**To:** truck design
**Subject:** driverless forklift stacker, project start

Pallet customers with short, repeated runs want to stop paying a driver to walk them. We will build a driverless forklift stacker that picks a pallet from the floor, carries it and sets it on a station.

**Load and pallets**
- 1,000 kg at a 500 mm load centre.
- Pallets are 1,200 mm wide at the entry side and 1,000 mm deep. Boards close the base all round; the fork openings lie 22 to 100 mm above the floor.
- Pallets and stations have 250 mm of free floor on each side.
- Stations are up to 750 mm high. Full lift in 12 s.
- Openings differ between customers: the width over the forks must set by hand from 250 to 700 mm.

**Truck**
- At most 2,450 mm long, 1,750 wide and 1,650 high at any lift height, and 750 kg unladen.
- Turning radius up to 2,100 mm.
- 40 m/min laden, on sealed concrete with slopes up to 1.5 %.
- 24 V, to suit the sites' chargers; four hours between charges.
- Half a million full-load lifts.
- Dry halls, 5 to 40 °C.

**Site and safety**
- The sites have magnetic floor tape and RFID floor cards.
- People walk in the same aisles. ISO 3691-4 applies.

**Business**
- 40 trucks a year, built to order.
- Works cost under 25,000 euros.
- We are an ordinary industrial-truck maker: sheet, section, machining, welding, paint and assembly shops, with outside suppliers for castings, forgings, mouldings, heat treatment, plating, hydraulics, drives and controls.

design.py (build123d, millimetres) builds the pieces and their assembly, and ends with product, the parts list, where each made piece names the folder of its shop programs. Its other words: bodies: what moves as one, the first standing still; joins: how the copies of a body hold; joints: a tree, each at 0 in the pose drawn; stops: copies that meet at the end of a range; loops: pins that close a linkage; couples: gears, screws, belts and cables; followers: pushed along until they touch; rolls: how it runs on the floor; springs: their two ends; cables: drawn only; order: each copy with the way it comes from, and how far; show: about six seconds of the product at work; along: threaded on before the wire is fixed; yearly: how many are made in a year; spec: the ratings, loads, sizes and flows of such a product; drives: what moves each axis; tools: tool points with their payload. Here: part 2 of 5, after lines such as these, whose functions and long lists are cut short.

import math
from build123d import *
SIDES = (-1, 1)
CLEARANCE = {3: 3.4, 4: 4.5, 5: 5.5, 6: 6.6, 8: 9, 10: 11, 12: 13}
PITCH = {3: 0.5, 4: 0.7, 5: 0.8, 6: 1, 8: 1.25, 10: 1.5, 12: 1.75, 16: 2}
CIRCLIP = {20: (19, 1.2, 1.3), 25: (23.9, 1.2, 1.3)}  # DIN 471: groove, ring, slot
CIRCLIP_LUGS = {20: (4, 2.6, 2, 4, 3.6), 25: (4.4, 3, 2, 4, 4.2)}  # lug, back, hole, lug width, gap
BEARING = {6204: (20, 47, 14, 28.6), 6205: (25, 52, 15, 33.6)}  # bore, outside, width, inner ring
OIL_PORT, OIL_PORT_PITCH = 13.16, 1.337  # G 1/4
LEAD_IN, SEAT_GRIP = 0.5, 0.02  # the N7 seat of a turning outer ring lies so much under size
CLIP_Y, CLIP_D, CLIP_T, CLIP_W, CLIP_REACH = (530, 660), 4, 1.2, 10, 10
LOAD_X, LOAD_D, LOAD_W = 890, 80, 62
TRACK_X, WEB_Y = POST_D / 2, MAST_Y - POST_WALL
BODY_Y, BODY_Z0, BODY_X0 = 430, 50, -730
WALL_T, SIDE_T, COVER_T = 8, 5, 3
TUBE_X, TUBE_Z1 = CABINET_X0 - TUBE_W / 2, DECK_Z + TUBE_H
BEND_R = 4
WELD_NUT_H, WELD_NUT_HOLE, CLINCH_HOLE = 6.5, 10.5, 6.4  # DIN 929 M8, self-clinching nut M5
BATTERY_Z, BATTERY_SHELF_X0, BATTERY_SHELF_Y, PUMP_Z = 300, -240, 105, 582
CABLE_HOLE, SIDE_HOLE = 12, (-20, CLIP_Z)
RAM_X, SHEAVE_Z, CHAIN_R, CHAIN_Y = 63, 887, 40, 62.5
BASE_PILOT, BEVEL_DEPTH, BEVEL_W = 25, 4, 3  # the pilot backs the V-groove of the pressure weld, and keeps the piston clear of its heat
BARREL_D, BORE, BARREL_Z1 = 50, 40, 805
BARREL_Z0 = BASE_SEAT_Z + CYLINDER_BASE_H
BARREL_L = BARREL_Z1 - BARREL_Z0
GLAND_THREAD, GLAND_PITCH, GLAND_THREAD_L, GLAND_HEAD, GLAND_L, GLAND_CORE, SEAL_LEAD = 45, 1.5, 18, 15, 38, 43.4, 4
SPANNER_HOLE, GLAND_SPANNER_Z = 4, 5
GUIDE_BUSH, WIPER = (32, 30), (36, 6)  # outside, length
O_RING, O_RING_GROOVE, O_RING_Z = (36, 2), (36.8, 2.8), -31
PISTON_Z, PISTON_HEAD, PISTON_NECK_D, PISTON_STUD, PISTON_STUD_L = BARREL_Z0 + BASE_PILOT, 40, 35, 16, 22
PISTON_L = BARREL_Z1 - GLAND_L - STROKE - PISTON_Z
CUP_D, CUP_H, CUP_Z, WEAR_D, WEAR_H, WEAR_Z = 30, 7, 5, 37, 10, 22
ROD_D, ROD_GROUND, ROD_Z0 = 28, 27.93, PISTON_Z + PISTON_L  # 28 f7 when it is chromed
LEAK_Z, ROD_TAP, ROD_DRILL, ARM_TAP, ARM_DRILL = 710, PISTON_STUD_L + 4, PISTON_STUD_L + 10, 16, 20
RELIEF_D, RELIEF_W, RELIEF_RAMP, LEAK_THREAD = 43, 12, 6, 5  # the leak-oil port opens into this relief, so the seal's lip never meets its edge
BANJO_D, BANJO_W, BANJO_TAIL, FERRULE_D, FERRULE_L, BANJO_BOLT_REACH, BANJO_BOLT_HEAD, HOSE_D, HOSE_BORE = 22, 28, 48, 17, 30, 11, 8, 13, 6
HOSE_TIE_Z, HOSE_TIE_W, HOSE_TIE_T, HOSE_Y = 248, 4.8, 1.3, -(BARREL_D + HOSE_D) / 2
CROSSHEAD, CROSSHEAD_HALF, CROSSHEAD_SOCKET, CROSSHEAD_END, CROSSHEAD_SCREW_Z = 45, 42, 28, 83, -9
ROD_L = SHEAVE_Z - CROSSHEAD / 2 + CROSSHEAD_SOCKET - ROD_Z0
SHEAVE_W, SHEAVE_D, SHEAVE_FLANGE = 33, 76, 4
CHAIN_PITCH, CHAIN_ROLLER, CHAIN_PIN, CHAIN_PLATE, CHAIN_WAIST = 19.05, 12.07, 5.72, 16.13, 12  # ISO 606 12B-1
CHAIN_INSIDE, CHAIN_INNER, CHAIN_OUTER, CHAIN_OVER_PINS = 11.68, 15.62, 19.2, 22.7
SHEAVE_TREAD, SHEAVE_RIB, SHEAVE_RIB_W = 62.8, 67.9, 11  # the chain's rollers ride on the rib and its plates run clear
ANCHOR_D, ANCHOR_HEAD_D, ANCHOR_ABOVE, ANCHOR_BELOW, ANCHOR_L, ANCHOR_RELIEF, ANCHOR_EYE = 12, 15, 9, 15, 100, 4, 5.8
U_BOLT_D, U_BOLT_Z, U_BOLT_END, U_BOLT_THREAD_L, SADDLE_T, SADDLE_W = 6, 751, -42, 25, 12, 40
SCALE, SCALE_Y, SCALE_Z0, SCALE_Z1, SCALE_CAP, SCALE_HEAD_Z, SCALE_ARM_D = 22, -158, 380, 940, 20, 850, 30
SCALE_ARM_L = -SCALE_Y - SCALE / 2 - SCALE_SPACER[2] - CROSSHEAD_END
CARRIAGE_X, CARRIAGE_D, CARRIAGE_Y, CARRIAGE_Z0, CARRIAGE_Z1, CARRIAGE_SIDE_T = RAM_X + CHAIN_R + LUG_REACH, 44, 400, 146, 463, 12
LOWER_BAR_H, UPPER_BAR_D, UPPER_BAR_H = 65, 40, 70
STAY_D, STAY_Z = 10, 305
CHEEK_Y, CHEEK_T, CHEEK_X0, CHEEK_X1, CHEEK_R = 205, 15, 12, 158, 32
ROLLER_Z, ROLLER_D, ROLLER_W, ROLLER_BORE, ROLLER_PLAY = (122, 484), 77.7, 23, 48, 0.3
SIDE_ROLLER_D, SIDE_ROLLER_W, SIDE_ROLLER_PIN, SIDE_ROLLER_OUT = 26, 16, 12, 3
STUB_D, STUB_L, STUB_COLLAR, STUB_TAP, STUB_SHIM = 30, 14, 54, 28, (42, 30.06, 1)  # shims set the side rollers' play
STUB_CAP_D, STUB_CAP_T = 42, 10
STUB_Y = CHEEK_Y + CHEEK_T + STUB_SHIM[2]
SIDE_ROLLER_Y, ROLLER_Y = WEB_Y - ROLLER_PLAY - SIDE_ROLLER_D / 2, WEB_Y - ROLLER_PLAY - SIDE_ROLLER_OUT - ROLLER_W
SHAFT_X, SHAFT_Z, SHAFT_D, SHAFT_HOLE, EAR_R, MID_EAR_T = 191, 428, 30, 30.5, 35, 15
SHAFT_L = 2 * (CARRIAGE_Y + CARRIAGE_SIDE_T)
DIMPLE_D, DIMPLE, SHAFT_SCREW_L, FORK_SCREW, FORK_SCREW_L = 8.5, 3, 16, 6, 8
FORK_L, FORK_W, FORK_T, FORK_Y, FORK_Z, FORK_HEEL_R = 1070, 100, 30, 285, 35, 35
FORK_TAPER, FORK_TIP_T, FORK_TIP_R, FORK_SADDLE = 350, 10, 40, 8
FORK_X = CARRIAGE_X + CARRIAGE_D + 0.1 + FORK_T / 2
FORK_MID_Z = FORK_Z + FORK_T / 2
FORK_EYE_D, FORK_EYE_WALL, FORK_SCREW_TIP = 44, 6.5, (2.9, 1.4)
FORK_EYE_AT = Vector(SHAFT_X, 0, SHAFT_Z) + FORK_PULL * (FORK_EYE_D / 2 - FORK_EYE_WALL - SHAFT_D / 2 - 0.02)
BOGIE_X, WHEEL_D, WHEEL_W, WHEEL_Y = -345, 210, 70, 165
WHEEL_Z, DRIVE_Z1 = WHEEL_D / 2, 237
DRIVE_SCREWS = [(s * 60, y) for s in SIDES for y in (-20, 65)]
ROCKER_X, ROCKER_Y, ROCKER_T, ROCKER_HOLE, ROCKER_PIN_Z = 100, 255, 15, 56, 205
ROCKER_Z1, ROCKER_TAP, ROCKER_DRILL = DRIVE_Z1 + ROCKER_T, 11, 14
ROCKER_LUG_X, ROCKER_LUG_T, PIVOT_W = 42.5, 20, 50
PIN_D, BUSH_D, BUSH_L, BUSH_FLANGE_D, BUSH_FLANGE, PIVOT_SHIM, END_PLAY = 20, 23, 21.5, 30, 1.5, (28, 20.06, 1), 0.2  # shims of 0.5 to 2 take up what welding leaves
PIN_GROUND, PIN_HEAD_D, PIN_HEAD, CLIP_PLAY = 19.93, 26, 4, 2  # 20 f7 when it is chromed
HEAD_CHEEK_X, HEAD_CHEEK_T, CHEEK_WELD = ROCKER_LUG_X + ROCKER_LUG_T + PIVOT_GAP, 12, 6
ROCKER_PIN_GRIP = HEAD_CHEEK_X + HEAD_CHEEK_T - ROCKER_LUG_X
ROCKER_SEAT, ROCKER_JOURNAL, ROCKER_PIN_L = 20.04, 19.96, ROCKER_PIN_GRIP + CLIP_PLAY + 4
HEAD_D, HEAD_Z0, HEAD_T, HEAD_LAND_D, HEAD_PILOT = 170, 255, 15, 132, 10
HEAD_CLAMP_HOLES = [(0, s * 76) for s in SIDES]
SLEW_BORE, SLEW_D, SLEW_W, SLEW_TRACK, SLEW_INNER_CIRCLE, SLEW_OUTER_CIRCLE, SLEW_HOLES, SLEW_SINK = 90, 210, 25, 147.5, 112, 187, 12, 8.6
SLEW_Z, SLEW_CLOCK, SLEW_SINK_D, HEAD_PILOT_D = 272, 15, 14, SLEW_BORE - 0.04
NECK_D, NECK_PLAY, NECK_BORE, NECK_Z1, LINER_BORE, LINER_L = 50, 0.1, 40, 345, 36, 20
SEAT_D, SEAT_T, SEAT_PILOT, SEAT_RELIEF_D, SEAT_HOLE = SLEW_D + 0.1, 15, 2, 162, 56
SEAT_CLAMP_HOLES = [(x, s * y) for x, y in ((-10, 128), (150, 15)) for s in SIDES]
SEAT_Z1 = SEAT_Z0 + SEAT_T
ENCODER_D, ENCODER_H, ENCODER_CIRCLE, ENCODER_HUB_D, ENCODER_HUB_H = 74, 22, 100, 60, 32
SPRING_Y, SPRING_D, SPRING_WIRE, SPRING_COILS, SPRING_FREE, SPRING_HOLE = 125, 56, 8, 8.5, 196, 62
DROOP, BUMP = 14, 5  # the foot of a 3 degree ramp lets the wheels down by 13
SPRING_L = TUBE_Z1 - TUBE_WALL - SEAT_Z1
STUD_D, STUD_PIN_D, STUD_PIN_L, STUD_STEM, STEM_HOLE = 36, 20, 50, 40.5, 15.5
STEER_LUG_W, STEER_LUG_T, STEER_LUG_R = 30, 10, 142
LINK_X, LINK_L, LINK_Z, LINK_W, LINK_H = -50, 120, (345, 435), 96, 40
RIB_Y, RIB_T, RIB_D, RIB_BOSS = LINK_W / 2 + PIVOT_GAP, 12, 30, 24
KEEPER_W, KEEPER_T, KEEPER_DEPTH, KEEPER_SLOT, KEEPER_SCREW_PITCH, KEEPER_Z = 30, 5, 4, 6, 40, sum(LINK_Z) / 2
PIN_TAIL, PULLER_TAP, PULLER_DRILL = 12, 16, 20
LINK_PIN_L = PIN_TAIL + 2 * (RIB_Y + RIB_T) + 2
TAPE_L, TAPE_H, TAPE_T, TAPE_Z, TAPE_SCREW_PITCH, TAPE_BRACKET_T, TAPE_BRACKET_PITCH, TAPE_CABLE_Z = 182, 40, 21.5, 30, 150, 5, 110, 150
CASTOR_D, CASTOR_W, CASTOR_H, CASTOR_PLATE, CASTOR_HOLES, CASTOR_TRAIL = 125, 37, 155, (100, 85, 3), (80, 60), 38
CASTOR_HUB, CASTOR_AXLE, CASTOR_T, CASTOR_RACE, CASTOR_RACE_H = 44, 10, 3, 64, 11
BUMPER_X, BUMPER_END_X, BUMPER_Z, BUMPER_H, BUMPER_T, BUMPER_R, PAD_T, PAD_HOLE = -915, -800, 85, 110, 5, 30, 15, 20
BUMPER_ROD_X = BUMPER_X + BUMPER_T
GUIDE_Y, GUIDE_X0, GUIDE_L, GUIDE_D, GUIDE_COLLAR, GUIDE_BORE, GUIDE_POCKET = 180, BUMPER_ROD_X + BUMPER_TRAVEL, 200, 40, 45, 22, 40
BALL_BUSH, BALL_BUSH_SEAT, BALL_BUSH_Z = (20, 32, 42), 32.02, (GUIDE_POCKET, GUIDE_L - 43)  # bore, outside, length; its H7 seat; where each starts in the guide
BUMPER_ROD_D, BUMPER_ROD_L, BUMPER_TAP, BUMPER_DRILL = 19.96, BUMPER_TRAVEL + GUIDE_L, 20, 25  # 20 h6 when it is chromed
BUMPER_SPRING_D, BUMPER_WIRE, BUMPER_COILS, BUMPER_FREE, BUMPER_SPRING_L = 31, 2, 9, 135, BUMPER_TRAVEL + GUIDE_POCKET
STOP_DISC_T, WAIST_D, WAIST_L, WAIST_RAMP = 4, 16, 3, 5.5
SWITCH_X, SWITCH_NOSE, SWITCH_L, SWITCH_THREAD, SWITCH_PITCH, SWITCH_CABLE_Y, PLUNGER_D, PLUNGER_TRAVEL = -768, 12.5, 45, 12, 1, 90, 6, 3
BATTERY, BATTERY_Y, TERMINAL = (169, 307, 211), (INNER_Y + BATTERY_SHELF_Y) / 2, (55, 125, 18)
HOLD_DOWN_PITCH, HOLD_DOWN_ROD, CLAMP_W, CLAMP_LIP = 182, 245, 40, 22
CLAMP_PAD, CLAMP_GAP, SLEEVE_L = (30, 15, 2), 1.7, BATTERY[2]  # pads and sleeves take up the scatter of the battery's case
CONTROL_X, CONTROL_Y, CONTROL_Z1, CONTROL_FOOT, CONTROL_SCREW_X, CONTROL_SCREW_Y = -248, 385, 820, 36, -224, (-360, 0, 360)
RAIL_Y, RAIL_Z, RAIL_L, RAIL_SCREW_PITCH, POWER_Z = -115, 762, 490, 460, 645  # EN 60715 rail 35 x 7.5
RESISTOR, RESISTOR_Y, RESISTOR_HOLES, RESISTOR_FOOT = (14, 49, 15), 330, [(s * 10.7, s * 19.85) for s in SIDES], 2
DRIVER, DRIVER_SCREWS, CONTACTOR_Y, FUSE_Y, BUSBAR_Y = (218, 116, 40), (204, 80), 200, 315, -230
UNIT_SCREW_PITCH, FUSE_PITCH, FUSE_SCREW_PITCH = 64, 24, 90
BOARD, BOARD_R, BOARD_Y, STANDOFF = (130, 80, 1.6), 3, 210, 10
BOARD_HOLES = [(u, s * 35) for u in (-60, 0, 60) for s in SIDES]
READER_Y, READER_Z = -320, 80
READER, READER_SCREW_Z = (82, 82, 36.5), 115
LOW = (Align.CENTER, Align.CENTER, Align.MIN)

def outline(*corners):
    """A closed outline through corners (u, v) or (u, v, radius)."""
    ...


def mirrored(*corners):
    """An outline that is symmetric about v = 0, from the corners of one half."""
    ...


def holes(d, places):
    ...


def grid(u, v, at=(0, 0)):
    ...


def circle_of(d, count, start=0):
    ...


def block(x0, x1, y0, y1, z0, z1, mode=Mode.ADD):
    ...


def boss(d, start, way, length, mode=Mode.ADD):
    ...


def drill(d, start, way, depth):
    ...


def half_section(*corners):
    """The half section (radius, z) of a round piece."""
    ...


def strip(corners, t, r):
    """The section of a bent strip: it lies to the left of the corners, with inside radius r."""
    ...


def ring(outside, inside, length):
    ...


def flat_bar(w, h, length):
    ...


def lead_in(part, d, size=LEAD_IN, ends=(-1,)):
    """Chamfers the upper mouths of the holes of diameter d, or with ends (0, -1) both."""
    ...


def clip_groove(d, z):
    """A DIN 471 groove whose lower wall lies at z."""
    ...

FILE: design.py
def make_cylinder_barrel():
    with BuildPart() as barrel:
        add(ring(BARREL_D, BORE, BARREL_L))
        top, end = BARREL_L, BARREL_L - GLAND_THREAD_L - 1
        revolve(half_section((0, top), (GLAND_THREAD / 2, top), (GLAND_THREAD / 2, end), (GLAND_CORE / 2, end), (GLAND_CORE / 2, end - 3), (BORE / 2, end - 3 - SEAL_LEAD), (0, end - 3 - SEAL_LEAD)), Axis.Z, mode=Mode.SUBTRACT)
        revolve(half_section((BARREL_D / 2 - BEVEL_DEPTH, 0), (BARREL_D / 2, 0), (BARREL_D / 2, BEVEL_W)), Axis.Z, mode=Mode.SUBTRACT)
        port, flat, ramp = LEAK_Z - BARREL_Z0, RELIEF_W / 2, RELIEF_W / 2 + RELIEF_RAMP
        revolve(half_section((BORE / 2, port - ramp), (RELIEF_D / 2, port - flat), (RELIEF_D / 2, port + flat), (BORE / 2, port + ramp)), Axis.Z, mode=Mode.SUBTRACT)
        drill(LEAK_THREAD, (-BARREL_D / 2, 0, port), (1, 0, 0), 8)  # leak-oil port
    return barrel.part


def make_cylinder_gland():
    pilot, (groove, slot) = (BORE - 0.1) / 2, O_RING_GROOVE
    with BuildPart() as gland:
        revolve(half_section((GUIDE_BUSH[0] / 2, -GLAND_L), (pilot - 1, -GLAND_L), (pilot, 1 - GLAND_L), (pilot, O_RING_Z - slot / 2), (groove / 2, O_RING_Z - slot / 2), (groove / 2, O_RING_Z + slot / 2),
                             (pilot, O_RING_Z + slot / 2), (pilot, -GLAND_THREAD_L), (GLAND_THREAD / 2, 1 - GLAND_THREAD_L), (GLAND_THREAD / 2, -3), (pilot - 0.25, -3), (pilot - 0.25, 0),
                             (BARREL_D / 2, 0), (BARREL_D / 2, GLAND_HEAD - 1), (BARREL_D / 2 - 1, GLAND_HEAD), (WIPER[0] / 2, GLAND_HEAD), (WIPER[0] / 2, GLAND_HEAD - WIPER[1]),
                             (ROD_D / 2 + 0.5, GLAND_HEAD - WIPER[1]), (ROD_D / 2 + 0.5, GUIDE_BUSH[1] - GLAND_L), (GUIDE_BUSH[0] / 2, GUIDE_BUSH[1] - GLAND_L)), Axis.Z)
        for s in SIDES:  # for a hook spanner
            drill(SPANNER_HOLE, (0, s * BARREL_D / 2, GLAND_SPANNER_Z), (0, -s, 0), SPANNER_HOLE)
    return gland.part


def make_piston():
    """Its long neck meets the gland at the end of the stroke."""
    r, neck, stud = (BORE - 0.3) / 2, PISTON_NECK_D / 2, PISTON_STUD / 2
    with BuildPart() as piston:
        revolve(half_section((0, 0), (r - 1, 0), (r, 1), (r, CUP_Z), (CUP_D / 2, CUP_Z), (CUP_D / 2, CUP_Z + CUP_H + 1), (r, CUP_Z + CUP_H + 1), (r, WEAR_Z), (WEAR_D / 2, WEAR_Z),
                             (WEAR_D / 2, WEAR_Z + WEAR_H), (r, WEAR_Z + WEAR_H), (r, PISTON_HEAD), (neck, PISTON_HEAD), (neck, PISTON_L), (stud - 1.5, PISTON_L), (stud - 1.5, PISTON_L + 4), (stud, PISTON_L + 4),
                             (stud, PISTON_L + PISTON_STUD_L - 1.5), (stud - 1.5, PISTON_L + PISTON_STUD_L), (0, PISTON_L + PISTON_STUD_L)), Axis.Z)
        for s in SIDES:  # for a hook spanner
            drill(SPANNER_HOLE, (s * neck, 0, 2 * PISTON_HEAD), (-s, 0, 0), SPANNER_HOLE)
    return piston.part


def make_piston_rod():
    with BuildPart() as rod:
        Cylinder(ROD_GROUND / 2, ROD_L, align=LOW)
        chamfer(rod.edges().filter_by(GeomType.CIRCLE), 1)
        drill(PISTON_STUD, (0, 0, 0), (0, 0, 1), ROD_TAP)
        drill(PISTON_STUD - PITCH[PISTON_STUD], (0, 0, 0), (0, 0, 1), ROD_DRILL)
    return rod.part


def make_crosshead():
    """Its axis is z; the rod enters from -y."""
    seat, collar = BEARING[6205][0], CHAIN_Y - SHEAVE_W / 2
    with BuildPart() as head:
        Box(CROSSHEAD, CROSSHEAD, 2 * CROSSHEAD_HALF)
        Cylinder(16, 2 * collar)
        Cylinder(seat / 2, 2 * CROSSHEAD_END)
        ends = head.edges().filter_by(GeomType.CIRCLE).group_by(Axis.Z)
        chamfer(ends[0] + ends[-1], LEAD_IN)
        clip_groove(seat, collar + SHEAVE_W)
        clip_groove(seat, -collar - SHEAVE_W - CIRCLIP[seat][2])
        drill(ROD_D, (0, -CROSSHEAD / 2, 0), (0, 1, 0), CROSSHEAD_SOCKET)
        drill(8, (CROSSHEAD / 2, CROSSHEAD_SCREW_Z, 0), (-1, 0, 0), CROSSHEAD / 2)
        for s in SIDES:
            drill(6, (0, 0, s * CROSSHEAD_END), (0, 0, -s), ARM_TAP)
            drill(6 - PITCH[6], (0, 0, s * CROSSHEAD_END), (0, 0, -s), ARM_DRILL)
    return head.part


def make_sheave():
    bore, width, w = BEARING[6205][1] - SEAT_GRIP, BEARING[6205][2], SHEAVE_W / 2
    half = [(bore / 2 - 3, w - width), (bore / 2, w - width), (bore / 2, w - LEAD_IN), (bore / 2 + LEAD_IN, w), (SHEAVE_D / 2 - 1, w), (SHEAVE_D / 2, w - 1), (SHEAVE_D / 2, w - SHEAVE_FLANGE), (SHEAVE_TREAD / 2, w - SHEAVE_FLANGE),
            (SHEAVE_TREAD / 2, SHEAVE_RIB_W / 2), (SHEAVE_RIB / 2, SHEAVE_RIB_W / 2)]
    with BuildPart() as sheave:
        revolve(Plane.XZ * mirrored(*half), Axis.Z)
    return sheave.part


def make_chain_anchor():
    r, head = ANCHOR_D / 2, ANCHOR_HEAD_D / 2
    with BuildPart() as anchor:
        revolve(half_section((0, -ANCHOR_L), (r - 1.2, -ANCHOR_L), (r, 1.2 - ANCHOR_L), (r, -ANCHOR_BELOW - ANCHOR_RELIEF), (r - 1.3, -ANCHOR_BELOW - ANCHOR_RELIEF), (r - 1.3, -ANCHOR_BELOW),
                             (head, -ANCHOR_BELOW), (head, ANCHOR_ABOVE - 2), (head - 2, ANCHOR_ABOVE), (0, ANCHOR_ABOVE)), Axis.Z)
        drill(ANCHOR_EYE, (0, -head, 0), (0, 1, 0), ANCHOR_HEAD_D)
    return anchor.part


def make_u_bolt():
    r = (BARREL_D + U_BOLT_D) / 2
    with BuildPart() as bolt:
        with BuildLine():
            Line((U_BOLT_END, -r), (RAM_X, -r))
            ThreePointArc((RAM_X, -r), (RAM_X + r, 0), (RAM_X, r))
            Line((RAM_X, r), (U_BOLT_END, r))
        with BuildSketch(Plane((U_BOLT_END, -r, 0), z_dir=(1, 0, 0))):
            Circle(U_BOLT_D / 2)
        sweep()
    return bolt.part


def make_scale_arm():
    with BuildPart() as arm:
        add(ring(SCALE_ARM_D, CLEARANCE[6], SCALE_ARM_L))
        chamfer(arm.edges().filter_by(GeomType.CIRCLE).group_by(SortBy.RADIUS)[-1], LEAD_IN)
    return arm.part


# Carriage and forks

def make_lower_bar():
    return flat_bar(CARRIAGE_D, LOWER_BAR_H, 2 * CARRIAGE_Y)


def make_upper_bar():
    return flat_bar(UPPER_BAR_D, UPPER_BAR_H, 2 * CARRIAGE_Y)


def shaft_ear(x0):
    with Locations((SHAFT_X, SHAFT_Z)):
        Circle(EAR_R)
        Rectangle(SHAFT_X - x0, 2 * EAR_R, align=(Align.MAX, Align.CENTER))
    holes(SHAFT_HOLE, [(SHAFT_X, SHAFT_Z)])


def make_carriage_side():
    with BuildPart() as side:
        with BuildSketch():
            add(outline((CARRIAGE_X, CARRIAGE_Z0, 4), (CARRIAGE_X + CARRIAGE_D, CARRIAGE_Z0, 4), (CARRIAGE_X + CARRIAGE_D, CARRIAGE_Z1), (CARRIAGE_X, CARRIAGE_Z1)))
            shaft_ear(CARRIAGE_X)
        extrude(amount=CARRIAGE_SIDE_T)
    return side.part


def make_middle_ear():
    with BuildPart() as ear:
        with BuildSketch():
            shaft_ear(CARRIAGE_X)
            with Locations((CARRIAGE_X + UPPER_BAR_D, SHAFT_Z)):
                Rectangle(2 * UPPER_BAR_D, 4 * EAR_R, align=(Align.MAX, Align.CENTER), mode=Mode.SUBTRACT)
        extrude(amount=MID_EAR_T)
        drill(8, (SHAFT_X, SHAFT_Z - EAR_R, MID_EAR_T / 2), (0, 1, 0), EAR_R)  # set screw
    return ear.part


def make_carriage_cheek():
    low, high = ROLLER_Z
    with BuildPart() as cheek:
        with BuildSketch():
            add(outline((CHEEK_X0, CARRIAGE_Z0), (TRACK_X - CHEEK_R, low - CHEEK_R, 22), (TRACK_X + CHEEK_R, low - CHEEK_R, 22), (CARRIAGE_X, CARRIAGE_Z0),
                        (CARRIAGE_X, CARRIAGE_Z0 + LOWER_BAR_H), (CHEEK_X1, CARRIAGE_Z0 + LOWER_BAR_H), (CHEEK_X1, CARRIAGE_Z1 - UPPER_BAR_H), (CARRIAGE_X, CARRIAGE_Z1 - UPPER_BAR_H),
                        (CARRIAGE_X, CARRIAGE_Z1), (TRACK_X + CHEEK_R, high + CHEEK_R, 40), (CHEEK_X0, high + CHEEK_R, 45)))
            holes(STUB_D, [(TRACK_X, z) for z in ROLLER_Z])
        extrude(amount=CHEEK_T)
    return cheek.part


def make_stub_cap():
    return ring(STUB_CAP_D, CLEARANCE[12], STUB_CAP_T)


def make_carriage_stay():
    with BuildPart() as stay:
        Cylinder(STAY_D / 2, CARRIAGE_Y - CHEEK_Y - CHEEK_T, align=LOW)
    return stay.part


def make_fork_shaft():
    with BuildPart() as shaft:
        Cylinder(SHAFT_D / 2, SHAFT_L, align=LOW)
        chamfer(shaft.edges().filter_by(GeomType.CIRCLE), 1)
        drill(DIMPLE_D, (0, -SHAFT_D / 2, SHAFT_L / 2), (0, 1, 0), DIMPLE)  # the shaft screw enters here
    return shaft.part


FORK_TIP = FORK_T / 2 + FORK_L
FORK_EYE = (FORK_EYE_AT.X - FORK_X, FORK_EYE_AT.Z - FORK_MID_Z)
FORK_TOP = SHAFT_Z - FORK_SADDLE - FORK_MID_Z


def make_fork():
    """Its origin is where the middle lines of shank and blade cross."""
    with BuildPart() as fork:
        with BuildLine(Plane.XZ):
            FilletPolyline((0, FORK_TOP), (0, 0), (FORK_TIP, 0), radius=FORK_HEEL_R)
        with BuildSketch(Plane.XY.offset(FORK_TOP)):
            Rectangle(FORK_T, FORK_W)
        sweep()
        fillet(fork.edges().filter_by(Axis.Z).group_by(Axis.X)[-1], FORK_TIP_R)
        with BuildSketch(Plane.XZ):
            add(outline((FORK_TIP - FORK_TAPER, -FORK_T / 2), (FORK_TIP, -FORK_T / 2), (FORK_TIP, FORK_T / 2 - FORK_TIP_T)))
            with Locations(FORK_EYE):
                Circle(FORK_EYE_D / 2)
        extrude(amount=FORK_W, both=True, mode=Mode.SUBTRACT)
    return fork.part


def make_fork_eye():
    with BuildPart() as eye:
        add(ring(FORK_EYE_D, FORK_EYE_D - 2 * FORK_EYE_WALL, FORK_W))
        drill(FORK_SCREW, (FORK_EYE_D / 2, 0, FORK_W / 2), (-1, 0, 0), FORK_EYE_D / 2)  # lock screw
    return eye.part


# Suspension and bogie

def make_suspension_link():
    with BuildPart() as link:
        with BuildSketch():
            SlotCenterToCenter(LINK_L, LINK_H)
            holes(BUSH_D, grid(LINK_L, 0))
        extrude(amount=LINK_W)
        lead_in(link, BUSH_D, BUSH_FLANGE, ends=(0, -1))
    return link.part


def make_link_pin():
    """It slides in by hand; a keeper plate lies in its slot, and a puller screws into its end."""
    with BuildPart() as pin:
        Cylinder(PIN_GROUND / 2, LINK_PIN_L, align=LOW)
        chamfer(pin.edges().filter_by(GeomType.CIRCLE), 1)
        drill(8, (0, 0, 0), (0, 0, 1), PULLER_TAP)
        drill(8 - PITCH[8], (0, 0, 0), (0, 0, 1), PULLER_DRILL)
        with Locations((0, PIN_D / 2, PIN_TAIL - KEEPER_T / 2)):
            Box(PIN_D, 2 * KEEPER_DEPTH, KEEPER_SLOT, mode=Mode.SUBTRACT)
    return pin.part


def make_keeper_plate():
    with BuildPart() as plate:
        with BuildSketch():
            RectangleRounded(KEEPER_W, LINK_Z[1] - LINK_Z[0] - PIN_D + 2 * KEEPER_DEPTH - 0.6, 3)
            holes(CLEARANCE[6], grid(0, KEEPER_SCREW_PITCH))
        extrude(amount=KEEPER_T)
    return plate.part


def make_rocker_pin():
    """Its seat is pressed into the head cheek, from z = 0 on. The bush's flange takes the drive's thrust, and the circlip stands clear."""
    head, seat, journal, end = PIN_HEAD_D / 2, ROCKER_SEAT / 2, ROCKER_JOURNAL / 2, ROCKER_PIN_L
    with BuildPart() as pin:
        revolve(half_section((0, -PIN_HEAD), (head - LEAD_IN, -PIN_HEAD), (head, LEAD_IN - PIN_HEAD), (head, 0), (seat, 0), (seat, HEAD_CHEEK_T - 1), (journal, HEAD_CHEEK_T),
                             (journal, end - LEAD_IN), (journal - LEAD_IN, end), (0, end)), Axis.Z)
        clip_groove(PIN_D, ROCKER_PIN_GRIP + CLIP_PLAY)
    return pin.part


def make_bearing_seat():
    spring_x, front, half = TUBE_X - BOGIE_X, LINK_X - LINK_L - BOGIE_X + RIB_BOSS, RIB_Y + RIB_T + 10
    with BuildPart() as seat:
        with BuildSketch():
            add(mirrored((-120, 60, 40), (spring_x - 35, SPRING_Y + 33, 25), (spring_x + 45, SPRING_Y + 33, 25), (110, half, 40), (front, half, 10)))
            holes(SEAT_HOLE, [(0, 0)])
            holes(8, circle_of(SLEW_OUTER_CIRCLE, SLEW_HOLES, SLEW_CLOCK))
            holes(5, circle_of(ENCODER_CIRCLE, 3))
            holes(STUD_PIN_D + 0.5, grid(0, 2 * SPRING_Y, (spring_x, 0)))
            holes(CLEARANCE[8], SEAT_CLAMP_HOLES)  # it is screwed down by these to be milled
        extrude(amount=SEAT_T)
        drill(SEAT_D, (0, 0, 0), (0, 0, 1), SEAT_PILOT)
        drill(SEAT_RELIEF_D, (0, 0, 0), (0, 0, 1), SEAT_PILOT + 1)
    return seat.part


def make_seat_upright():
    x = LINK_X - LINK_L
    with BuildPart() as upright:
        with BuildSketch():
            add(outline((x + RIB_BOSS, SEAT_Z1), (x + RIB_BOSS, LINK_Z[1] + RIB_BOSS, 18), (x - 20, LINK_Z[1] + RIB_BOSS, 18), (x - 75, SEAT_Z1 + 15), (x - 75, SEAT_Z1)))
            holes(PIN_D, [(x, z) for z in LINK_Z])
            holes(6, grid(0, KEEPER_SCREW_PITCH, (x, KEEPER_Z)))
        extrude(amount=RIB_T)
        lead_in(upright, PIN_D)
    return upright.part


def make_spring_stud():
    shoulder = SPRING_L - BUMP
    with BuildPart() as stud:
        revolve(half_section((0, -STUD_PIN_L), (STUD_PIN_D / 2 - 1, -STUD_PIN_L), (STUD_PIN_D / 2, 1 - STUD_PIN_L), (STUD_PIN_D / 2, 0), (STUD_D / 2, 0), (STUD_D / 2, shoulder - 2), (STUD_D / 2 - 2, shoulder),
                             (6, shoulder), (6, shoulder + STUD_STEM - 1.2), (4.8, shoulder + STUD_STEM), (0, shoulder + STUD_STEM)), Axis.Z)
    return stud.part


def make_bogie_head(stock=0):
    """stock: what land and pilot keep until the head is welded."""
    land, top, pilot = SLEW_Z - HEAD_Z0 + stock, SLEW_Z - HEAD_Z0 + HEAD_PILOT, HEAD_PILOT_D / 2
    with BuildPart() as head:
        revolve(half_section((NECK_D / 2, 0), (HEAD_D / 2, 0), (HEAD_D / 2, HEAD_T), (HEAD_LAND_D / 2, HEAD_T), (HEAD_LAND_D / 2, land), (pilot + stock, land), (pilot + stock, top - 1 - stock),
                             (pilot - 1, top), (NECK_D / 2 + LEAD_IN, top), (NECK_D / 2, top - LEAD_IN)), Axis.Z)
        for x, y in circle_of(SLEW_INNER_CIRCLE, SLEW_HOLES, SLEW_CLOCK):
            drill(8, (x, y, 0), (0, 0, 1), land)
        for x, y in HEAD_CLAMP_HOLES:  # it is screwed down by these to be milled
            drill(CLEARANCE[6], (x, y, 0), (0, 0, 1), HEAD_T)
    return head.part


def make_cable_neck():
    with BuildPart() as neck:
        add(ring(NECK_D - NECK_PLAY, NECK_BORE, NECK_Z1 - HEAD_Z0))
        chamfer(neck.edges().filter_by(GeomType.CIRCLE), 1)
    return neck.part


def pivot_lug(top, bore, t, mouth):
    with BuildPart() as lug:
        with BuildSketch():
            Circle(PIVOT_W / 2)
            Rectangle(PIVOT_W, top - ROCKER_PIN_Z, align=(Align.CENTER, Align.MIN))
            holes(bore, [(0, 0)])
        extrude(amount=t)
        lead_in(lug, bore, mouth)
    return lug.part


def make_head_cheek():
    return pivot_lug(HEAD_Z0, PIN_D, HEAD_CHEEK_T, LEAD_IN)


def make_rocker_lug():
    return pivot_lug(DRIVE_Z1, BUSH_D, ROCKER_LUG_T, BUSH_FLANGE)


def make_steering_lug():
    with BuildPart() as lug:
        with BuildSketch():
            add(mirrored((0, STEER_LUG_W / 2), (STEER_LUG_R, STEER_LUG_W / 2, 4)))
            holes(HEAD_D, [(0, 0)])
        extrude(amount=STEER_LUG_T)
    return lug.part


def make_rocker_plate():
    with BuildPart() as plate:
        with BuildSketch():
            RectangleRounded(2 * ROCKER_X, 2 * ROCKER_Y, 20)
            holes(ROCKER_HOLE, [(0, 0)])
            holes(CLEARANCE[10], [(x, s * (WHEEL_Y + y)) for x, y in DRIVE_SCREWS for s in SIDES])
            with GridLocations(2 * HEAD_CHEEK_X + HEAD_CHEEK_T + CHEEK_WELD, 0, 2, 1):  # the head's cheeks pass here; they are welded outside and at their ends
                RectangleRounded(HEAD_CHEEK_T + 5 + CHEEK_WELD, PIVOT_W + 16, 3, mode=Mode.SUBTRACT)
        extrude(amount=ROCKER_T)
        for x, y in grid(2 * ROCKER_X, TAPE_BRACKET_PITCH):
            drill(5, (x, y, ROCKER_T / 2), (-x, 0, 0), ROCKER_TAP)
            drill(5 - PITCH[5], (x, y, ROCKER_T / 2), (-x, 0, 0), ROCKER_DRILL)
    return plate.part


def make_tape_bracket():
    top = DRIVE_Z1 + ROCKER_T / 2
    with BuildPart() as bracket:
        with BuildSketch():
            add(outline((-TAPE_L / 2, TAPE_Z, 4), (TAPE_L / 2, TAPE_Z, 4), (TAPE_L / 2, TAPE_Z + TAPE_H, 10), (66, ROCKER_Z1, 4), (-66, ROCKER_Z1, 4), (-TAPE_L / 2, TAPE_Z + TAPE_H, 10)))
            holes(CABLE_HOLE, [(0, TAPE_CABLE_Z)])
            holes(CLEARANCE[5], grid(TAPE_BRACKET_PITCH, 0, (0, top)) + grid(TAPE_SCREW_PITCH, 0, (0, TAPE_Z + TAPE_H / 2)))
        extrude(amount=TAPE_BRACKET_T)
    return bracket.part


# Bumper

def bumper_corners(out, end):
    return [(end, BODY_Y + out), (BUMPER_X - out, BODY_Y + out), (BUMPER_X - out, -BODY_Y - out), (end, -BODY_Y - out)]


def make_bumper_hoop():
    with BuildPart() as hoop:
        extrude(strip(bumper_corners(0, BUMPER_END_X), BUMPER_T, BUMPER_R), BUMPER_H / 2, both=True)
        fillet(hoop.edges().filter_by(Axis.Y).group_by(Axis.X)[-1], 25)
        for s in SIDES:  # wide holes, so that each rod finds its guide before it is screwed tight
            drill(CLEARANCE[12], (BUMPER_X, s * GUIDE_Y, 0), (1, 0, 0), BUMPER_T)
    return hoop.part


def make_bumper_rod():
    """The switch's plunger rests in its waist, which stays between the ball bushes; a hit drives the plunger up the ramp."""
    r, waist, z = BUMPER_ROD_D / 2, WAIST_D / 2, SWITCH_X - BUMPER_ROD_X
    with BuildPart() as rod:
        revolve(half_section((0, 0), (r - 1, 0), (r, 1), (r, z - WAIST_L / 2 - WAIST_RAMP), (waist, z - WAIST_L / 2), (waist, z + WAIST_L / 2), (r, z + WAIST_L / 2 + WAIST_RAMP),
                             (r, BUMPER_ROD_L - 1), (r - 1, BUMPER_ROD_L), (0, BUMPER_ROD_L)), Axis.Z)
        for end, way in ((0, 1), (BUMPER_ROD_L, -1)):
            drill(10, (0, 0, end), (0, 0, way), BUMPER_TAP)
            drill(10 - PITCH[10], (0, 0, end), (0, 0, way), BUMPER_DRILL)
    return rod.part


def make_stop_disc():
    return ring(GUIDE_D, 10.5, STOP_DISC_T)


def make_bumper_spring():
    return ring(BUMPER_SPRING_D, BUMPER_SPRING_D - 2 * BUMPER_WIRE, BUMPER_SPRING_L)


def make_suspension_spring():
    return ring(SPRING_D, SPRING_D - 2 * SPRING_WIRE, SPRING_L)

# Carriers of the electrics

def make_battery_clamp():
    half, arm = BATTERY[1] / 2 + CLAMP_GAP + COVER_T, HOLD_DOWN_PITCH / 2 + 10
    with BuildPart() as clamp:
        extrude(Plane.YZ * strip([(half, -CLAMP_LIP), (half, COVER_T), (-half, COVER_T), (-half, -CLAMP_LIP)], COVER_T, BEND_R), CLAMP_W / 2, both=True)
        with BuildSketch():
            RectangleRounded(2 * arm, CLAMP_W, 5)
            holes(CLEARANCE[8], grid(HOLD_DOWN_PITCH, 0))
        extrude(amount=COVER_T)
    return clamp.part


CONTROL = Plane((CONTROL_X, 0, 0), x_dir=(0, -1, 0), z_dir=(-1, 0, 0))
RAIL_SCREWS = grid(RAIL_SCREW_PITCH, 0, (-RAIL_Y, RAIL_Z))
UNIT_SCREWS = grid(*DRIVER_SCREWS, (0, POWER_Z)) + [p for y, pitch in ((CONTACTOR_Y, UNIT_SCREW_PITCH), (FUSE_Y, FUSE_SCREW_PITCH), (BUSBAR_Y, UNIT_SCREW_PITCH)) for p in grid(pitch, 0, (-y, POWER_Z))]
BOARD_SCREWS = [(u - BOARD_Y, v + RAIL_Z) for u, v in BOARD_HOLES]
RESISTOR_SCREWS = [(u - RESISTOR_Y, v + RAIL_Z) for u, v in RESISTOR_HOLES]


def make_control_plate():
    with BuildPart() as plate:
        extrude(Plane.XZ * strip([(CONTROL_X, CONTROL_Z1), (CONTROL_X, PUMP_Z), (CONTROL_X + CONTROL_FOOT, PUMP_Z)], COVER_T, BEND_R), CONTROL_Y, both=True)
        with BuildSketch(CONTROL):
            with Locations(*RAIL_SCREWS, *UNIT_SCREWS):
                Circle(CLINCH_HOLE / 2)
            with Locations(*BOARD_SCREWS, *RESISTOR_SCREWS):
                Circle(3 / 2)
        extrude(amount=-COVER_T, mode=Mode.SUBTRACT)
        for y in CONTROL_SCREW_Y:
            drill(CLEARANCE[5], (CONTROL_SCREW_X, y, PUMP_Z), (0, 0, 1), COVER_T)
    return plate.part


def make_reader_bracket():
    with BuildPart() as bracket:
        extrude(Plane.XZ * strip([(-WALL_T - READER[0] - 10, READER_Z), (-WALL_T, READER_Z), (-WALL_T, READER_SCREW_Z + 12)], COVER_T, BEND_R), READER[1] / 2, both=True)
        for s in SIDES:
            drill(CLEARANCE[5], (-WALL_T, s * 25, READER_SCREW_Z), (-1, 0, 0), COVER_T)
            drill(CLEARANCE[5], (-WALL_T - 10 - READER[0] / 2, s * 30, READER_Z), (0, 0, 1), COVER_T)
    return bracket.part


def make_output_board():
    with BuildPart() as board:
        with BuildSketch():
            RectangleRounded(*BOARD[:2], BOARD_R)
            holes(3.2, BOARD_HOLES)
        extrude(amount=BOARD[2])
    return board.part


# Standard parts

def hex_socket(across, top, depth):
    extrude(Plane.XY.offset(top) * Sketch([Face(Wire.make_polygon(circle_of(across / math.cos(math.pi / 6), 6)))]), -depth, mode=Mode.SUBTRACT)


def hexagon(across, z0, z1):
    extrude(Plane.XY.offset(z0) * outline(*circle_of(across / math.cos(math.pi / 6), 6)), z1 - z0)


def cap_screw(d, length):
    head, key = {3: (5.5, 2.5), 5: (8.5, 4), 6: (10, 5), 8: (13, 6), 10: (16, 8)}[d]
    with BuildPart() as screw:
        revolve(half_section((0, -length), (d / 2 - 0.4, -length), (d / 2, 0.4 - length), (d / 2, 0), (head / 2, 0), (head / 2, 0.9 * d), (0.45 * head, d), (0, d)), Axis.Z)
        hex_socket(key, d, 0.55 * d)
    return screw.part


def button_screw(d, length):
    r = 0.95 * d if d <= 5 else 0.875 * d
    with BuildPart() as screw:
        revolve(half_section((0, -length), (d / 2 - 0.5, -length), (d / 2, 0.5 - length), (d / 2, 0), (r, 0), (r, 0.08 * d), (r - 0.2 * d, 0.4 * d, 0.5 * d), (0.4 * d, 0.55 * d), (0, 0.55 * d)), Axis.Z)
        hex_socket(0.6 * d, 0.55 * d, 0.4 * d)
    return screw.part


def hex_bolt(d, length, across, head):
    with BuildPart() as bolt:
        hexagon(across, 0, head)
        boss(d, (0, 0, 0), (0, 0, -1), length)
    return bolt.part


def set_screw(d, length):
    with BuildPart() as screw:
        boss(d, (0, 0, 0), (0, 0, -1), length)
        chamfer(screw.edges().sort_by(Axis.Z)[0], 0.6)
        hex_socket(d / 2, 0, 0.45 * d)
    return screw.part


def make_fork_lock_screw():
    tip, out = FORK_SCREW_TIP
    with BuildPart() as screw:
        add(set_screw(FORK_SCREW, FORK_SCREW_L - out))
        boss(tip, (0, 0, -FORK_SCREW_L), (0, 0, 1), out)
    return screw.part


def nut(d, locking=False):
    across, h = {6: (10, 5.2), 8: (13, 6.8), 12: (18, 10.8)}[d]
    with BuildPart() as part:
        hexagon(across, 0, h)
        if locking:
            Cylinder(0.45 * across, h + 0.3 * d, align=LOW)
        Hole(d / 2)
    return part.part


def thin_nut():
    with BuildPart() as part:
        hexagon(18, 0, 6)
        Hole(ANCHOR_D / 2)
    return part.part


def threaded_rod(d, length):
    with BuildPart() as rod:
        boss(d, (0, 0, 0), (0, 0, -1), length)
    return rod.part


def circlip(d):
    (groove, t, _), (lug, b, hole, wide, gap) = CIRCLIP[d], CIRCLIP_LUGS[d]
    inner, across = groove / 2, gap / 2 + wide / 2
    with BuildPart() as clip:
        with BuildSketch() as flat:
            with Locations((0, 0.2 * b)):
                Circle(inner + 0.8 * b)
            with Locations((-across, -0.6 * inner), (across, -0.6 * inner)):
                Rectangle(wide, inner + lug, align=(Align.CENTER, Align.MAX))
            Circle(inner + lug, mode=Mode.INTERSECT)
            Circle(inner, mode=Mode.SUBTRACT)
            Rectangle(gap, inner + 2 * lug, align=(Align.CENTER, Align.MAX), mode=Mode.SUBTRACT)
            fillet(flat.vertices(), 0.15 * b)
            holes(hole, grid(2 * across, 0, (0, -math.sqrt((inner + lug - hole) ** 2 - across**2))))
        extrude(amount=t)
    return clip.part


def inner_ring(size):
    bore, _, width, split = BEARING[size]
    return ring(split, bore, width)


def outer_ring(size):
    _, outside, width, split = BEARING[size]
    with BuildPart() as part:
        add(ring(outside, split + 0.1, width))
        chamfer(part.edges().filter_by(GeomType.CIRCLE).group_by(SortBy.RADIUS)[-1], 0.3)
        for z, way in ((0, 1), (width, -1)):  # the seals lie in from the faces
            drill(outside - 6, (0, 0, z), (0, 0, way), 0.6)
    return part.part


def make_flanged_bush():
    bore, body, end = PIN_D / 2, BUSH_D / 2, BUSH_FLANGE - BUSH_L
    with BuildPart() as bush:
        revolve(half_section((bore, end), (body - 0.2, end), (body, end + 0.6), (body, 0), (BUSH_FLANGE_D / 2, 0), (BUSH_FLANGE_D / 2, BUSH_FLANGE), (bore, BUSH_FLANGE, 0.9 * BUSH_FLANGE)), Axis.Z)
    return bush.part


def make_ball_bush():
    bore, outside, length = BALL_BUSH
    with BuildPart() as bush:
        Cylinder(outside / 2, length, align=LOW)
        chamfer(bush.edges().filter_by(GeomType.CIRCLE), 0.6)
        for z, way in ((0, 1), (length, -1)):  # the seals lie in from the ends
            drill(27.2, (0, 0, z), (0, 0, way), 1)
        Hole(bore / 2 + 0.02)
    return bush.part


def make_neck_liner():
    bore, body = LINER_BORE / 2, NECK_BORE / 2
    with BuildPart() as liner:
        revolve(half_section((bore, -LINER_L), (body - LEAD_IN, -LINER_L), (body, LEAD_IN - LINER_L), (body, 0), (NECK_D / 2, 0), (NECK_D / 2, 4), (bore, 4, 3.5)), Axis.Z)
    return liner.part


# Combined mast bearing: the shoulder of its stub lies at z = 0

def make_roller_stub():
    low, high, side = ROLLER_Y - STUB_Y, ROLLER_Y + ROLLER_W - STUB_Y, SIDE_ROLLER_Y - STUB_Y
    stub, collar, race = (STUB_D - 0.03) / 2, STUB_COLLAR / 2, ROLLER_BORE / 2
    with BuildPart() as hub:
        revolve(half_section((0, -STUB_L), (stub - 1, -STUB_L), (stub, 1 - STUB_L), (stub, 0), (collar, 0), (collar, low - 0.1), (race, low - 0.1), (race, high - 1.9), (collar, high - 1.9),
                             (collar, high), (0, high)), Axis.Z)
        block(-SIDE_ROLLER_W / 2 - 0.2, SIDE_ROLLER_W / 2 + 0.2, -SIDE_ROLLER_D / 2 - 1, SIDE_ROLLER_D / 2 + 1, side - SIDE_ROLLER_D / 2 - 1, high, Mode.SUBTRACT)
        boss(SIDE_ROLLER_PIN, (-SIDE_ROLLER_W, 0, side), (1, 0, 0), 2 * SIDE_ROLLER_W)
        drill(12, (0, 0, -STUB_L), (0, 0, 1), STUB_TAP)
    return hub.part


def make_mast_roller():
    with BuildPart() as roller:
        add(ring(ROLLER_D, ROLLER_BORE + 0.1, ROLLER_W))
        fillet(roller.edges().filter_by(GeomType.CIRCLE).group_by(SortBy.RADIUS)[-1], 2)
        drill(STUB_COLLAR + 1, (0, 0, ROLLER_W), (0, 0, -1), 2)
    return roller.part


def make_side_roller():
    return ring(SIDE_ROLLER_D, SIDE_ROLLER_PIN + 0.1, SIDE_ROLLER_W)


# Seals, fittings and small fasteners

def make_piston_seal():
    r0, r1 = CUP_D / 2, BORE / 2
    with BuildPart() as seal:
        revolve(half_section((r0, 0), (r0 + 1.2, 0), (r0 + 2, 3.5), (r1 - 2, 3.5), (r1 - 0.6, 0), (r1 + 0.7, 0), (r1 + 0.7, 1), (r1, 4), (r1, CUP_H), (r0, CUP_H)), Axis.Z)
    return seal.part


def make_wear_ring():
    with BuildPart() as band:
        add(ring(BORE - 0.06, WEAR_D, WEAR_H - 0.3))
        block(0, BORE, -1, 1, 0, WEAR_H, Mode.SUBTRACT)
    return band.part


def make_o_ring():
    with BuildPart() as o_ring:
        Torus((O_RING[0] + O_RING[1]) / 2 + 0.2, O_RING[1] / 2)
    return o_ring.part


def make_wiper():
    with BuildPart() as wiper:
        revolve(half_section((ROD_D / 2 + 1, 0), (WIPER[0] / 2, 0), (WIPER[0] / 2, WIPER[1]), (ROD_D / 2 + 1.5, WIPER[1]), (ROD_D / 2 - 0.4, WIPER[1] + 2), (ROD_D / 2 - 0.4, WIPER[1] + 1)), Axis.Z)
    return wiper.part


def oil_fitting(thread, reach, across, length, way):
    with BuildPart() as fitting:
        boss(thread, (0, 0, 0), (0, 0, -1), reach)
        hexagon(across, 0, 0.6 * length)
        Cylinder(0.45 * across, length, align=LOW)
        Hole(way / 2)
    return fitting.part


def make_burst_valve():
    """The valve sits in the banjo's hollow bolt."""
    with BuildPart() as bolt:
        boss(OIL_PORT, (0, 0, -BANJO_BOLT_REACH), (0, 0, 1), BANJO_BOLT_REACH + BANJO_W)
        hexagon(19, BANJO_W, BANJO_W + BANJO_BOLT_HEAD)
        drill(HOSE_BORE + 1, (0, 0, -BANJO_BOLT_REACH), (0, 0, 1), BANJO_BOLT_REACH + BANJO_W / 2 + HOSE_BORE)
        drill(HOSE_BORE, (0, 0, BANJO_W / 2), (0, 1, 0), OIL_PORT)
    return bolt.part


def make_banjo_eye():
    """Its width takes in both bonded seals; the hose is crimped into its tail."""
    with BuildPart() as eye:
        Cylinder(BANJO_D / 2, BANJO_W, align=LOW)
        boss(HOSE_D, (0, 0, BANJO_W / 2), (0, 1, 0), BANJO_TAIL)
        boss(FERRULE_D, (0, BANJO_TAIL, BANJO_W / 2), (0, -1, 0), FERRULE_L)
        drill(OIL_PORT + 0.1, (0, 0, 0), (0, 0, 1), BANJO_W)
        drill(HOSE_BORE, (0, 0, BANJO_W / 2), (0, 1, 0), BANJO_TAIL)
    return eye.part


def make_hose_tie():
    """It goes round barrel and hose, with its head at the back."""
    def loop(out):
        r, small = BARREL_D / 2 + out, HOSE_D / 2 + out
        sine = (r - small) / -HOSE_Y
        cosine = math.sqrt(1 - sine**2)
        with BuildSketch() as area:
            Circle(r)
            with Locations((0, HOSE_Y)):
                Circle(small)
            add(outline((r * cosine, -r * sine), (small * cosine, HOSE_Y - small * sine), (-small * cosine, HOSE_Y - small * sine), (-r * cosine, -r * sine)))
        return area.sketch

    with BuildPart() as tie:
        extrude(loop(HOSE_TIE_T), HOSE_TIE_W / 2, both=True)
        block(-BARREL_D / 2, -BARREL_D / 2 - 6, -4, 4, -4, 4)
        extrude(loop(0), HOSE_TIE_W, both=True, mode=Mode.SUBTRACT)
    return tie.part


def grommet(t):
    r = CABLE_HOLE / 2
    with BuildPart() as part:
        revolve(half_section((3.5, -2), (r - 0.5, -2), (r + 0.8, 0), (r, 0), (r, t), (r + 2, t), (r + 2, t + 2, 1), (3.5, t + 2)), Axis.Z)
    return part.part


def make_cable_clip():
    r = CLIP_D / 2 + CLIP_T
    with BuildPart() as clip:
        with BuildSketch(Plane.XZ):
            with Locations((0, r)):
                Circle(r)
            Rectangle(CLIP_REACH + CLIP_W / 2, 2 * CLIP_T, align=(Align.MIN, Align.MIN))
            holes(CLIP_D, [(0, r)])
        extrude(amount=CLIP_W / 2, both=True)
        drill(4.4, (CLIP_REACH, 0, 0), (0, 0, 1), 2 * CLIP_T)
    return clip.part


def make_weld_nut():
    with BuildPart() as part:
        hexagon(14, 0, WELD_NUT_H)
        boss(WELD_NUT_HOLE - 0.1, (0, 0, 0), (0, 0, -1), 0.9)
        Hole(8 / 2)
    return part.part


def make_clinch_nut():
    with BuildPart() as part:
        Cylinder(8.7 / 2, 2, align=LOW)
        boss(CLINCH_HOLE, (0, 0, 0), (0, 0, -1), 0.9)
        Hole(5 / 2)
    return part.part


def make_standoff():
    with BuildPart() as standoff:
        hexagon(5.5, 0, STANDOFF)
        boss(3, (0, 0, 0), (0, 0, -1), 6)
        drill(3, (0, 0, STANDOFF), (0, 0, -1), 7)
    return standoff.part


def chain_links(pins):
    """Links of the lift chain through the pins (x, z), an outer link first."""
    with BuildPart() as chain:
        for k, (a, b) in enumerate(zip(pins, pins[1:])):
            inside, outside = (CHAIN_INSIDE, CHAIN_INNER) if k % 2 else (CHAIN_INNER + 0.3, CHAIN_OUTER)
            for y in (inside / 2, -outside / 2):
                with BuildSketch(Plane.XZ.offset(y)):
                    with Locations(a, b):
                        Circle(CHAIN_PLATE / 2)
                    with Locations(((a[0] + b[0]) / 2, (a[1] + b[1]) / 2)):
                        Rectangle(CHAIN_PITCH, CHAIN_WAIST, rotation=math.degrees(math.atan2(b[1] - a[1], b[0] - a[0])))
                extrude(amount=(outside - inside) / 2)
        for d, width, places in ((CHAIN_PIN, CHAIN_OVER_PINS, pins), (CHAIN_ROLLER, CHAIN_INSIDE, pins[1:])):
            with BuildSketch(Plane.XZ):
                with Locations(*places):
                    Circle(d / 2)
            extrude(amount=width / 2, both=True)
    return chain.part


def bight_pins(behind, ahead):
    """The pins of the links on the sheave, and of so many behind and ahead of it."""
    step = 2 * math.asin(CHAIN_PITCH / 2 / CHAIN_R)
    arc = [(CHAIN_R * math.sin(k * step), CHAIN_R * math.cos(k * step)) for k in range(-3, 4)]
    first = arc[-1][1] - math.sqrt(CHAIN_PITCH**2 - (CHAIN_R - arc[-1][0]) ** 2)
    return [(-CHAIN_R, first - k * CHAIN_PITCH) for k in reversed(range(behind))] + arc + [(CHAIN_R, first - k * CHAIN_PITCH) for k in range(ahead)]


BIGHT = bight_pins(3, 8)


def make_load_wheel():
    bore, width = BEARING[6204][1] - SEAT_GRIP, BEARING[6204][2]
    with BuildPart() as wheel:
        revolve(Plane.XZ * mirrored((bore / 2 - 3, LOAD_W / 2 - width), (bore / 2, LOAD_W / 2 - width), (bore / 2, LOAD_W / 2), (LOAD_D / 2, LOAD_W / 2, 3)), Axis.Z)
    return wheel.part


def slew_track():
    return SLEW_TRACK / 2, 7, SLEW_W / 2


def make_slewing_outer_ring():
    p, h, c = slew_track()
    with BuildPart() as part:
        revolve(half_section((p + 0.25, 0), (SLEW_D / 2 - 1, 0), (SLEW_D / 2, 1), (SLEW_D / 2, SLEW_W - 0.5), (SLEW_D / 2 - 0.5, SLEW_W), (p + 0.25, SLEW_W), (p + 0.25, c + h), (p + 0.25 + h, c), (p + 0.25, c - h)), Axis.Z)
        for x, y in circle_of(SLEW_OUTER_CIRCLE, SLEW_HOLES, SLEW_CLOCK):
            drill(CLEARANCE[8], (x, y, 0), (0, 0, 1), SLEW_W)
            drill(SLEW_SINK_D, (x, y, 0), (0, 0, 1), SLEW_SINK)
    return part.part


def make_slewing_inner_ring():
    p, h, c = slew_track()
    with BuildPart() as part:
        revolve(half_section((SLEW_BORE / 2 + 1, 0), (p - 0.25, 0), (p - 0.25, c - h), (p, c - h), (p + h, c), (p, c + h), (p - 0.25, c + h), (p - 0.25, SLEW_W), (SLEW_BORE / 2, SLEW_W), (SLEW_BORE / 2, 1)), Axis.Z)
        for x, y in circle_of(SLEW_INNER_CIRCLE, SLEW_HOLES, SLEW_CLOCK):
            drill(CLEARANCE[8], (x, y, 0), (0, 0, 1), SLEW_W)
            drill(SLEW_SINK_D, (x, y, SLEW_W), (0, 0, -1), SLEW_SINK)
    return part.part


# Swivel castor: the top of its plate lies at z = 0

CASTOR_AXLE_AT = Location((-CASTOR_TRAIL, 0, CASTOR_D / 2 - CASTOR_H), (90, 0, 0))


def make_castor_plate():
    length, width, t = CASTOR_PLATE
    floor = t + CASTOR_RACE_H + CASTOR_T
    with BuildPart() as plate:
        with BuildSketch():
            RectangleRounded(length, width, 2.5 * t)
            holes(CLEARANCE[8], grid(*CASTOR_HOLES))
        extrude(amount=-t)
        with Locations((0, 0, -t)):  # upper ball race
            Cone(0.36 * CASTOR_RACE, 0.46 * CASTOR_RACE, 0.45 * CASTOR_RACE_H, rotation=(180, 0, 0), align=LOW)
        with Locations((0, 0, -floor / 2 - 0.2)):  # king pin, riveted under the fork
            Cylinder(CASTOR_AXLE / 2 + 1, floor + 0.4 - t)
        with Locations((0, 0, -floor - 0.2)):
            Cone(0.8 * CASTOR_AXLE + 1, 0.6 * CASTOR_AXLE, 0.3 * CASTOR_AXLE, rotation=(180, 0, 0), align=LOW)
        Cylinder(0.8 * CASTOR_AXLE, t, mode=Mode.SUBTRACT)
    return plate.part


def make_castor_fork():
    top, axle = -CASTOR_PLATE[2] - CASTOR_RACE_H, CASTOR_D / 2 - CASTOR_H
    with BuildPart() as fork:
        with BuildSketch(Plane.YZ):
            with Locations((0, top - CASTOR_H)):
                RectangleRounded(CASTOR_HUB + 2 * CASTOR_T, 2 * CASTOR_H, 2.5 * CASTOR_T)
                RectangleRounded(CASTOR_HUB, 2 * CASTOR_H - 2 * CASTOR_T, 1.5 * CASTOR_T, mode=Mode.SUBTRACT)
        extrude(amount=2 * CASTOR_D, both=True)
        with BuildSketch(Plane.XZ):
            with Locations((-CASTOR_TRAIL, axle)):
                Circle(1.3 * CASTOR_AXLE)
            with Locations((0, top - CASTOR_RACE_H / 2)):
                Rectangle(CASTOR_RACE, CASTOR_RACE_H)
            make_hull()
        extrude(amount=CASTOR_D, both=True, mode=Mode.INTERSECT)
        with Locations((0, 0, top)):  # lower ball race
            Cone(CASTOR_RACE / 2, 0.46 * CASTOR_RACE, 0.5 * CASTOR_RACE_H, align=LOW)
            Cylinder(CASTOR_AXLE / 2 + 1.1, 3 * CASTOR_RACE_H, mode=Mode.SUBTRACT)
        with Locations(CASTOR_AXLE_AT):
            Cylinder(CASTOR_AXLE / 2, CASTOR_HUB + 2 * CASTOR_T + 1.6 * CASTOR_AXLE)
        for s in SIDES:  # bolt head and nut
            with BuildSketch(Plane((-CASTOR_TRAIL, s * (CASTOR_HUB / 2 + CASTOR_T), axle), (1, 0, 0), (0, s, 0))):
                RegularPolygon(0.8 * CASTOR_AXLE, 6, major_radius=False)
            extrude(amount=0.65 * CASTOR_AXLE)
    return fork.part


def make_castor_wheel():
    with BuildPart() as wheel:
        with Locations(CASTOR_AXLE_AT):
            Cylinder(CASTOR_D / 2, CASTOR_W)
        fillet(wheel.edges().filter_by(GeomType.CIRCLE), 0.16 * CASTOR_W)
        with Locations(*[Pos(0, s * CASTOR_W / 2, 0) * CASTOR_AXLE_AT for s in SIDES]):
            Cylinder(0.38 * CASTOR_D, 0.06 * CASTOR_W, mode=Mode.SUBTRACT)
            Cylinder(0.33 * CASTOR_D, 0.6 * CASTOR_W, mode=Mode.SUBTRACT)
        with Locations(CASTOR_AXLE_AT):
            Cylinder(0.9 * CASTOR_AXLE + 2, CASTOR_HUB - 0.4)
            Cylinder(CASTOR_AXLE / 2 + 0.1, 2 * CASTOR_HUB, mode=Mode.SUBTRACT)
    return wheel.part


# Wheel drive: its origin is the middle of the wheel, and y points outward

DRIVE_TOP = DRIVE_Z1 - WHEEL_Z


def make_drive_housing():
    with BuildPart() as housing:
        block(-80, 80, -42, 90, WHEEL_D / 2 + 5, DRIVE_TOP)
        extrude(Plane.XZ.offset(-40) * outline((-80, DRIVE_TOP), (-80, 50, 30), (-50, -65, 45), (50, -65, 45), (80, 50, 30), (80, DRIVE_TOP)), -50)
        for z in range(62, 120, 16):  # cooling ribs
            block(-62, 62, 86, 90, z, z + 8, Mode.SUBTRACT)
        boss(110, (0, -38, 0), (0, 1, 0), 78)
        for x, y in DRIVE_SCREWS:
            drill(10, (x, y, DRIVE_TOP), (0, 0, -1), DRIVE_TOP - WHEEL_D / 2 - 6)
    return housing.part


def make_drive_motor():
    with BuildPart() as motor:
        boss(120, (0, -38, 0), (0, -1, 0), 84)
        boss(126, (0, -112, 0), (0, -1, 0), 12)
        boss(126, (0, -38, 0), (0, -1, 0), 10)
        block(-24, 24, -108, -62, 50, 78)  # terminal box
    return motor.part


def make_drive_encoder():
    with BuildPart() as encoder:
        boss(58, (0, -124, 0), (0, -1, 0), 22)
        fillet(encoder.edges().sort_by(Axis.Y)[0], 3)
    return encoder.part
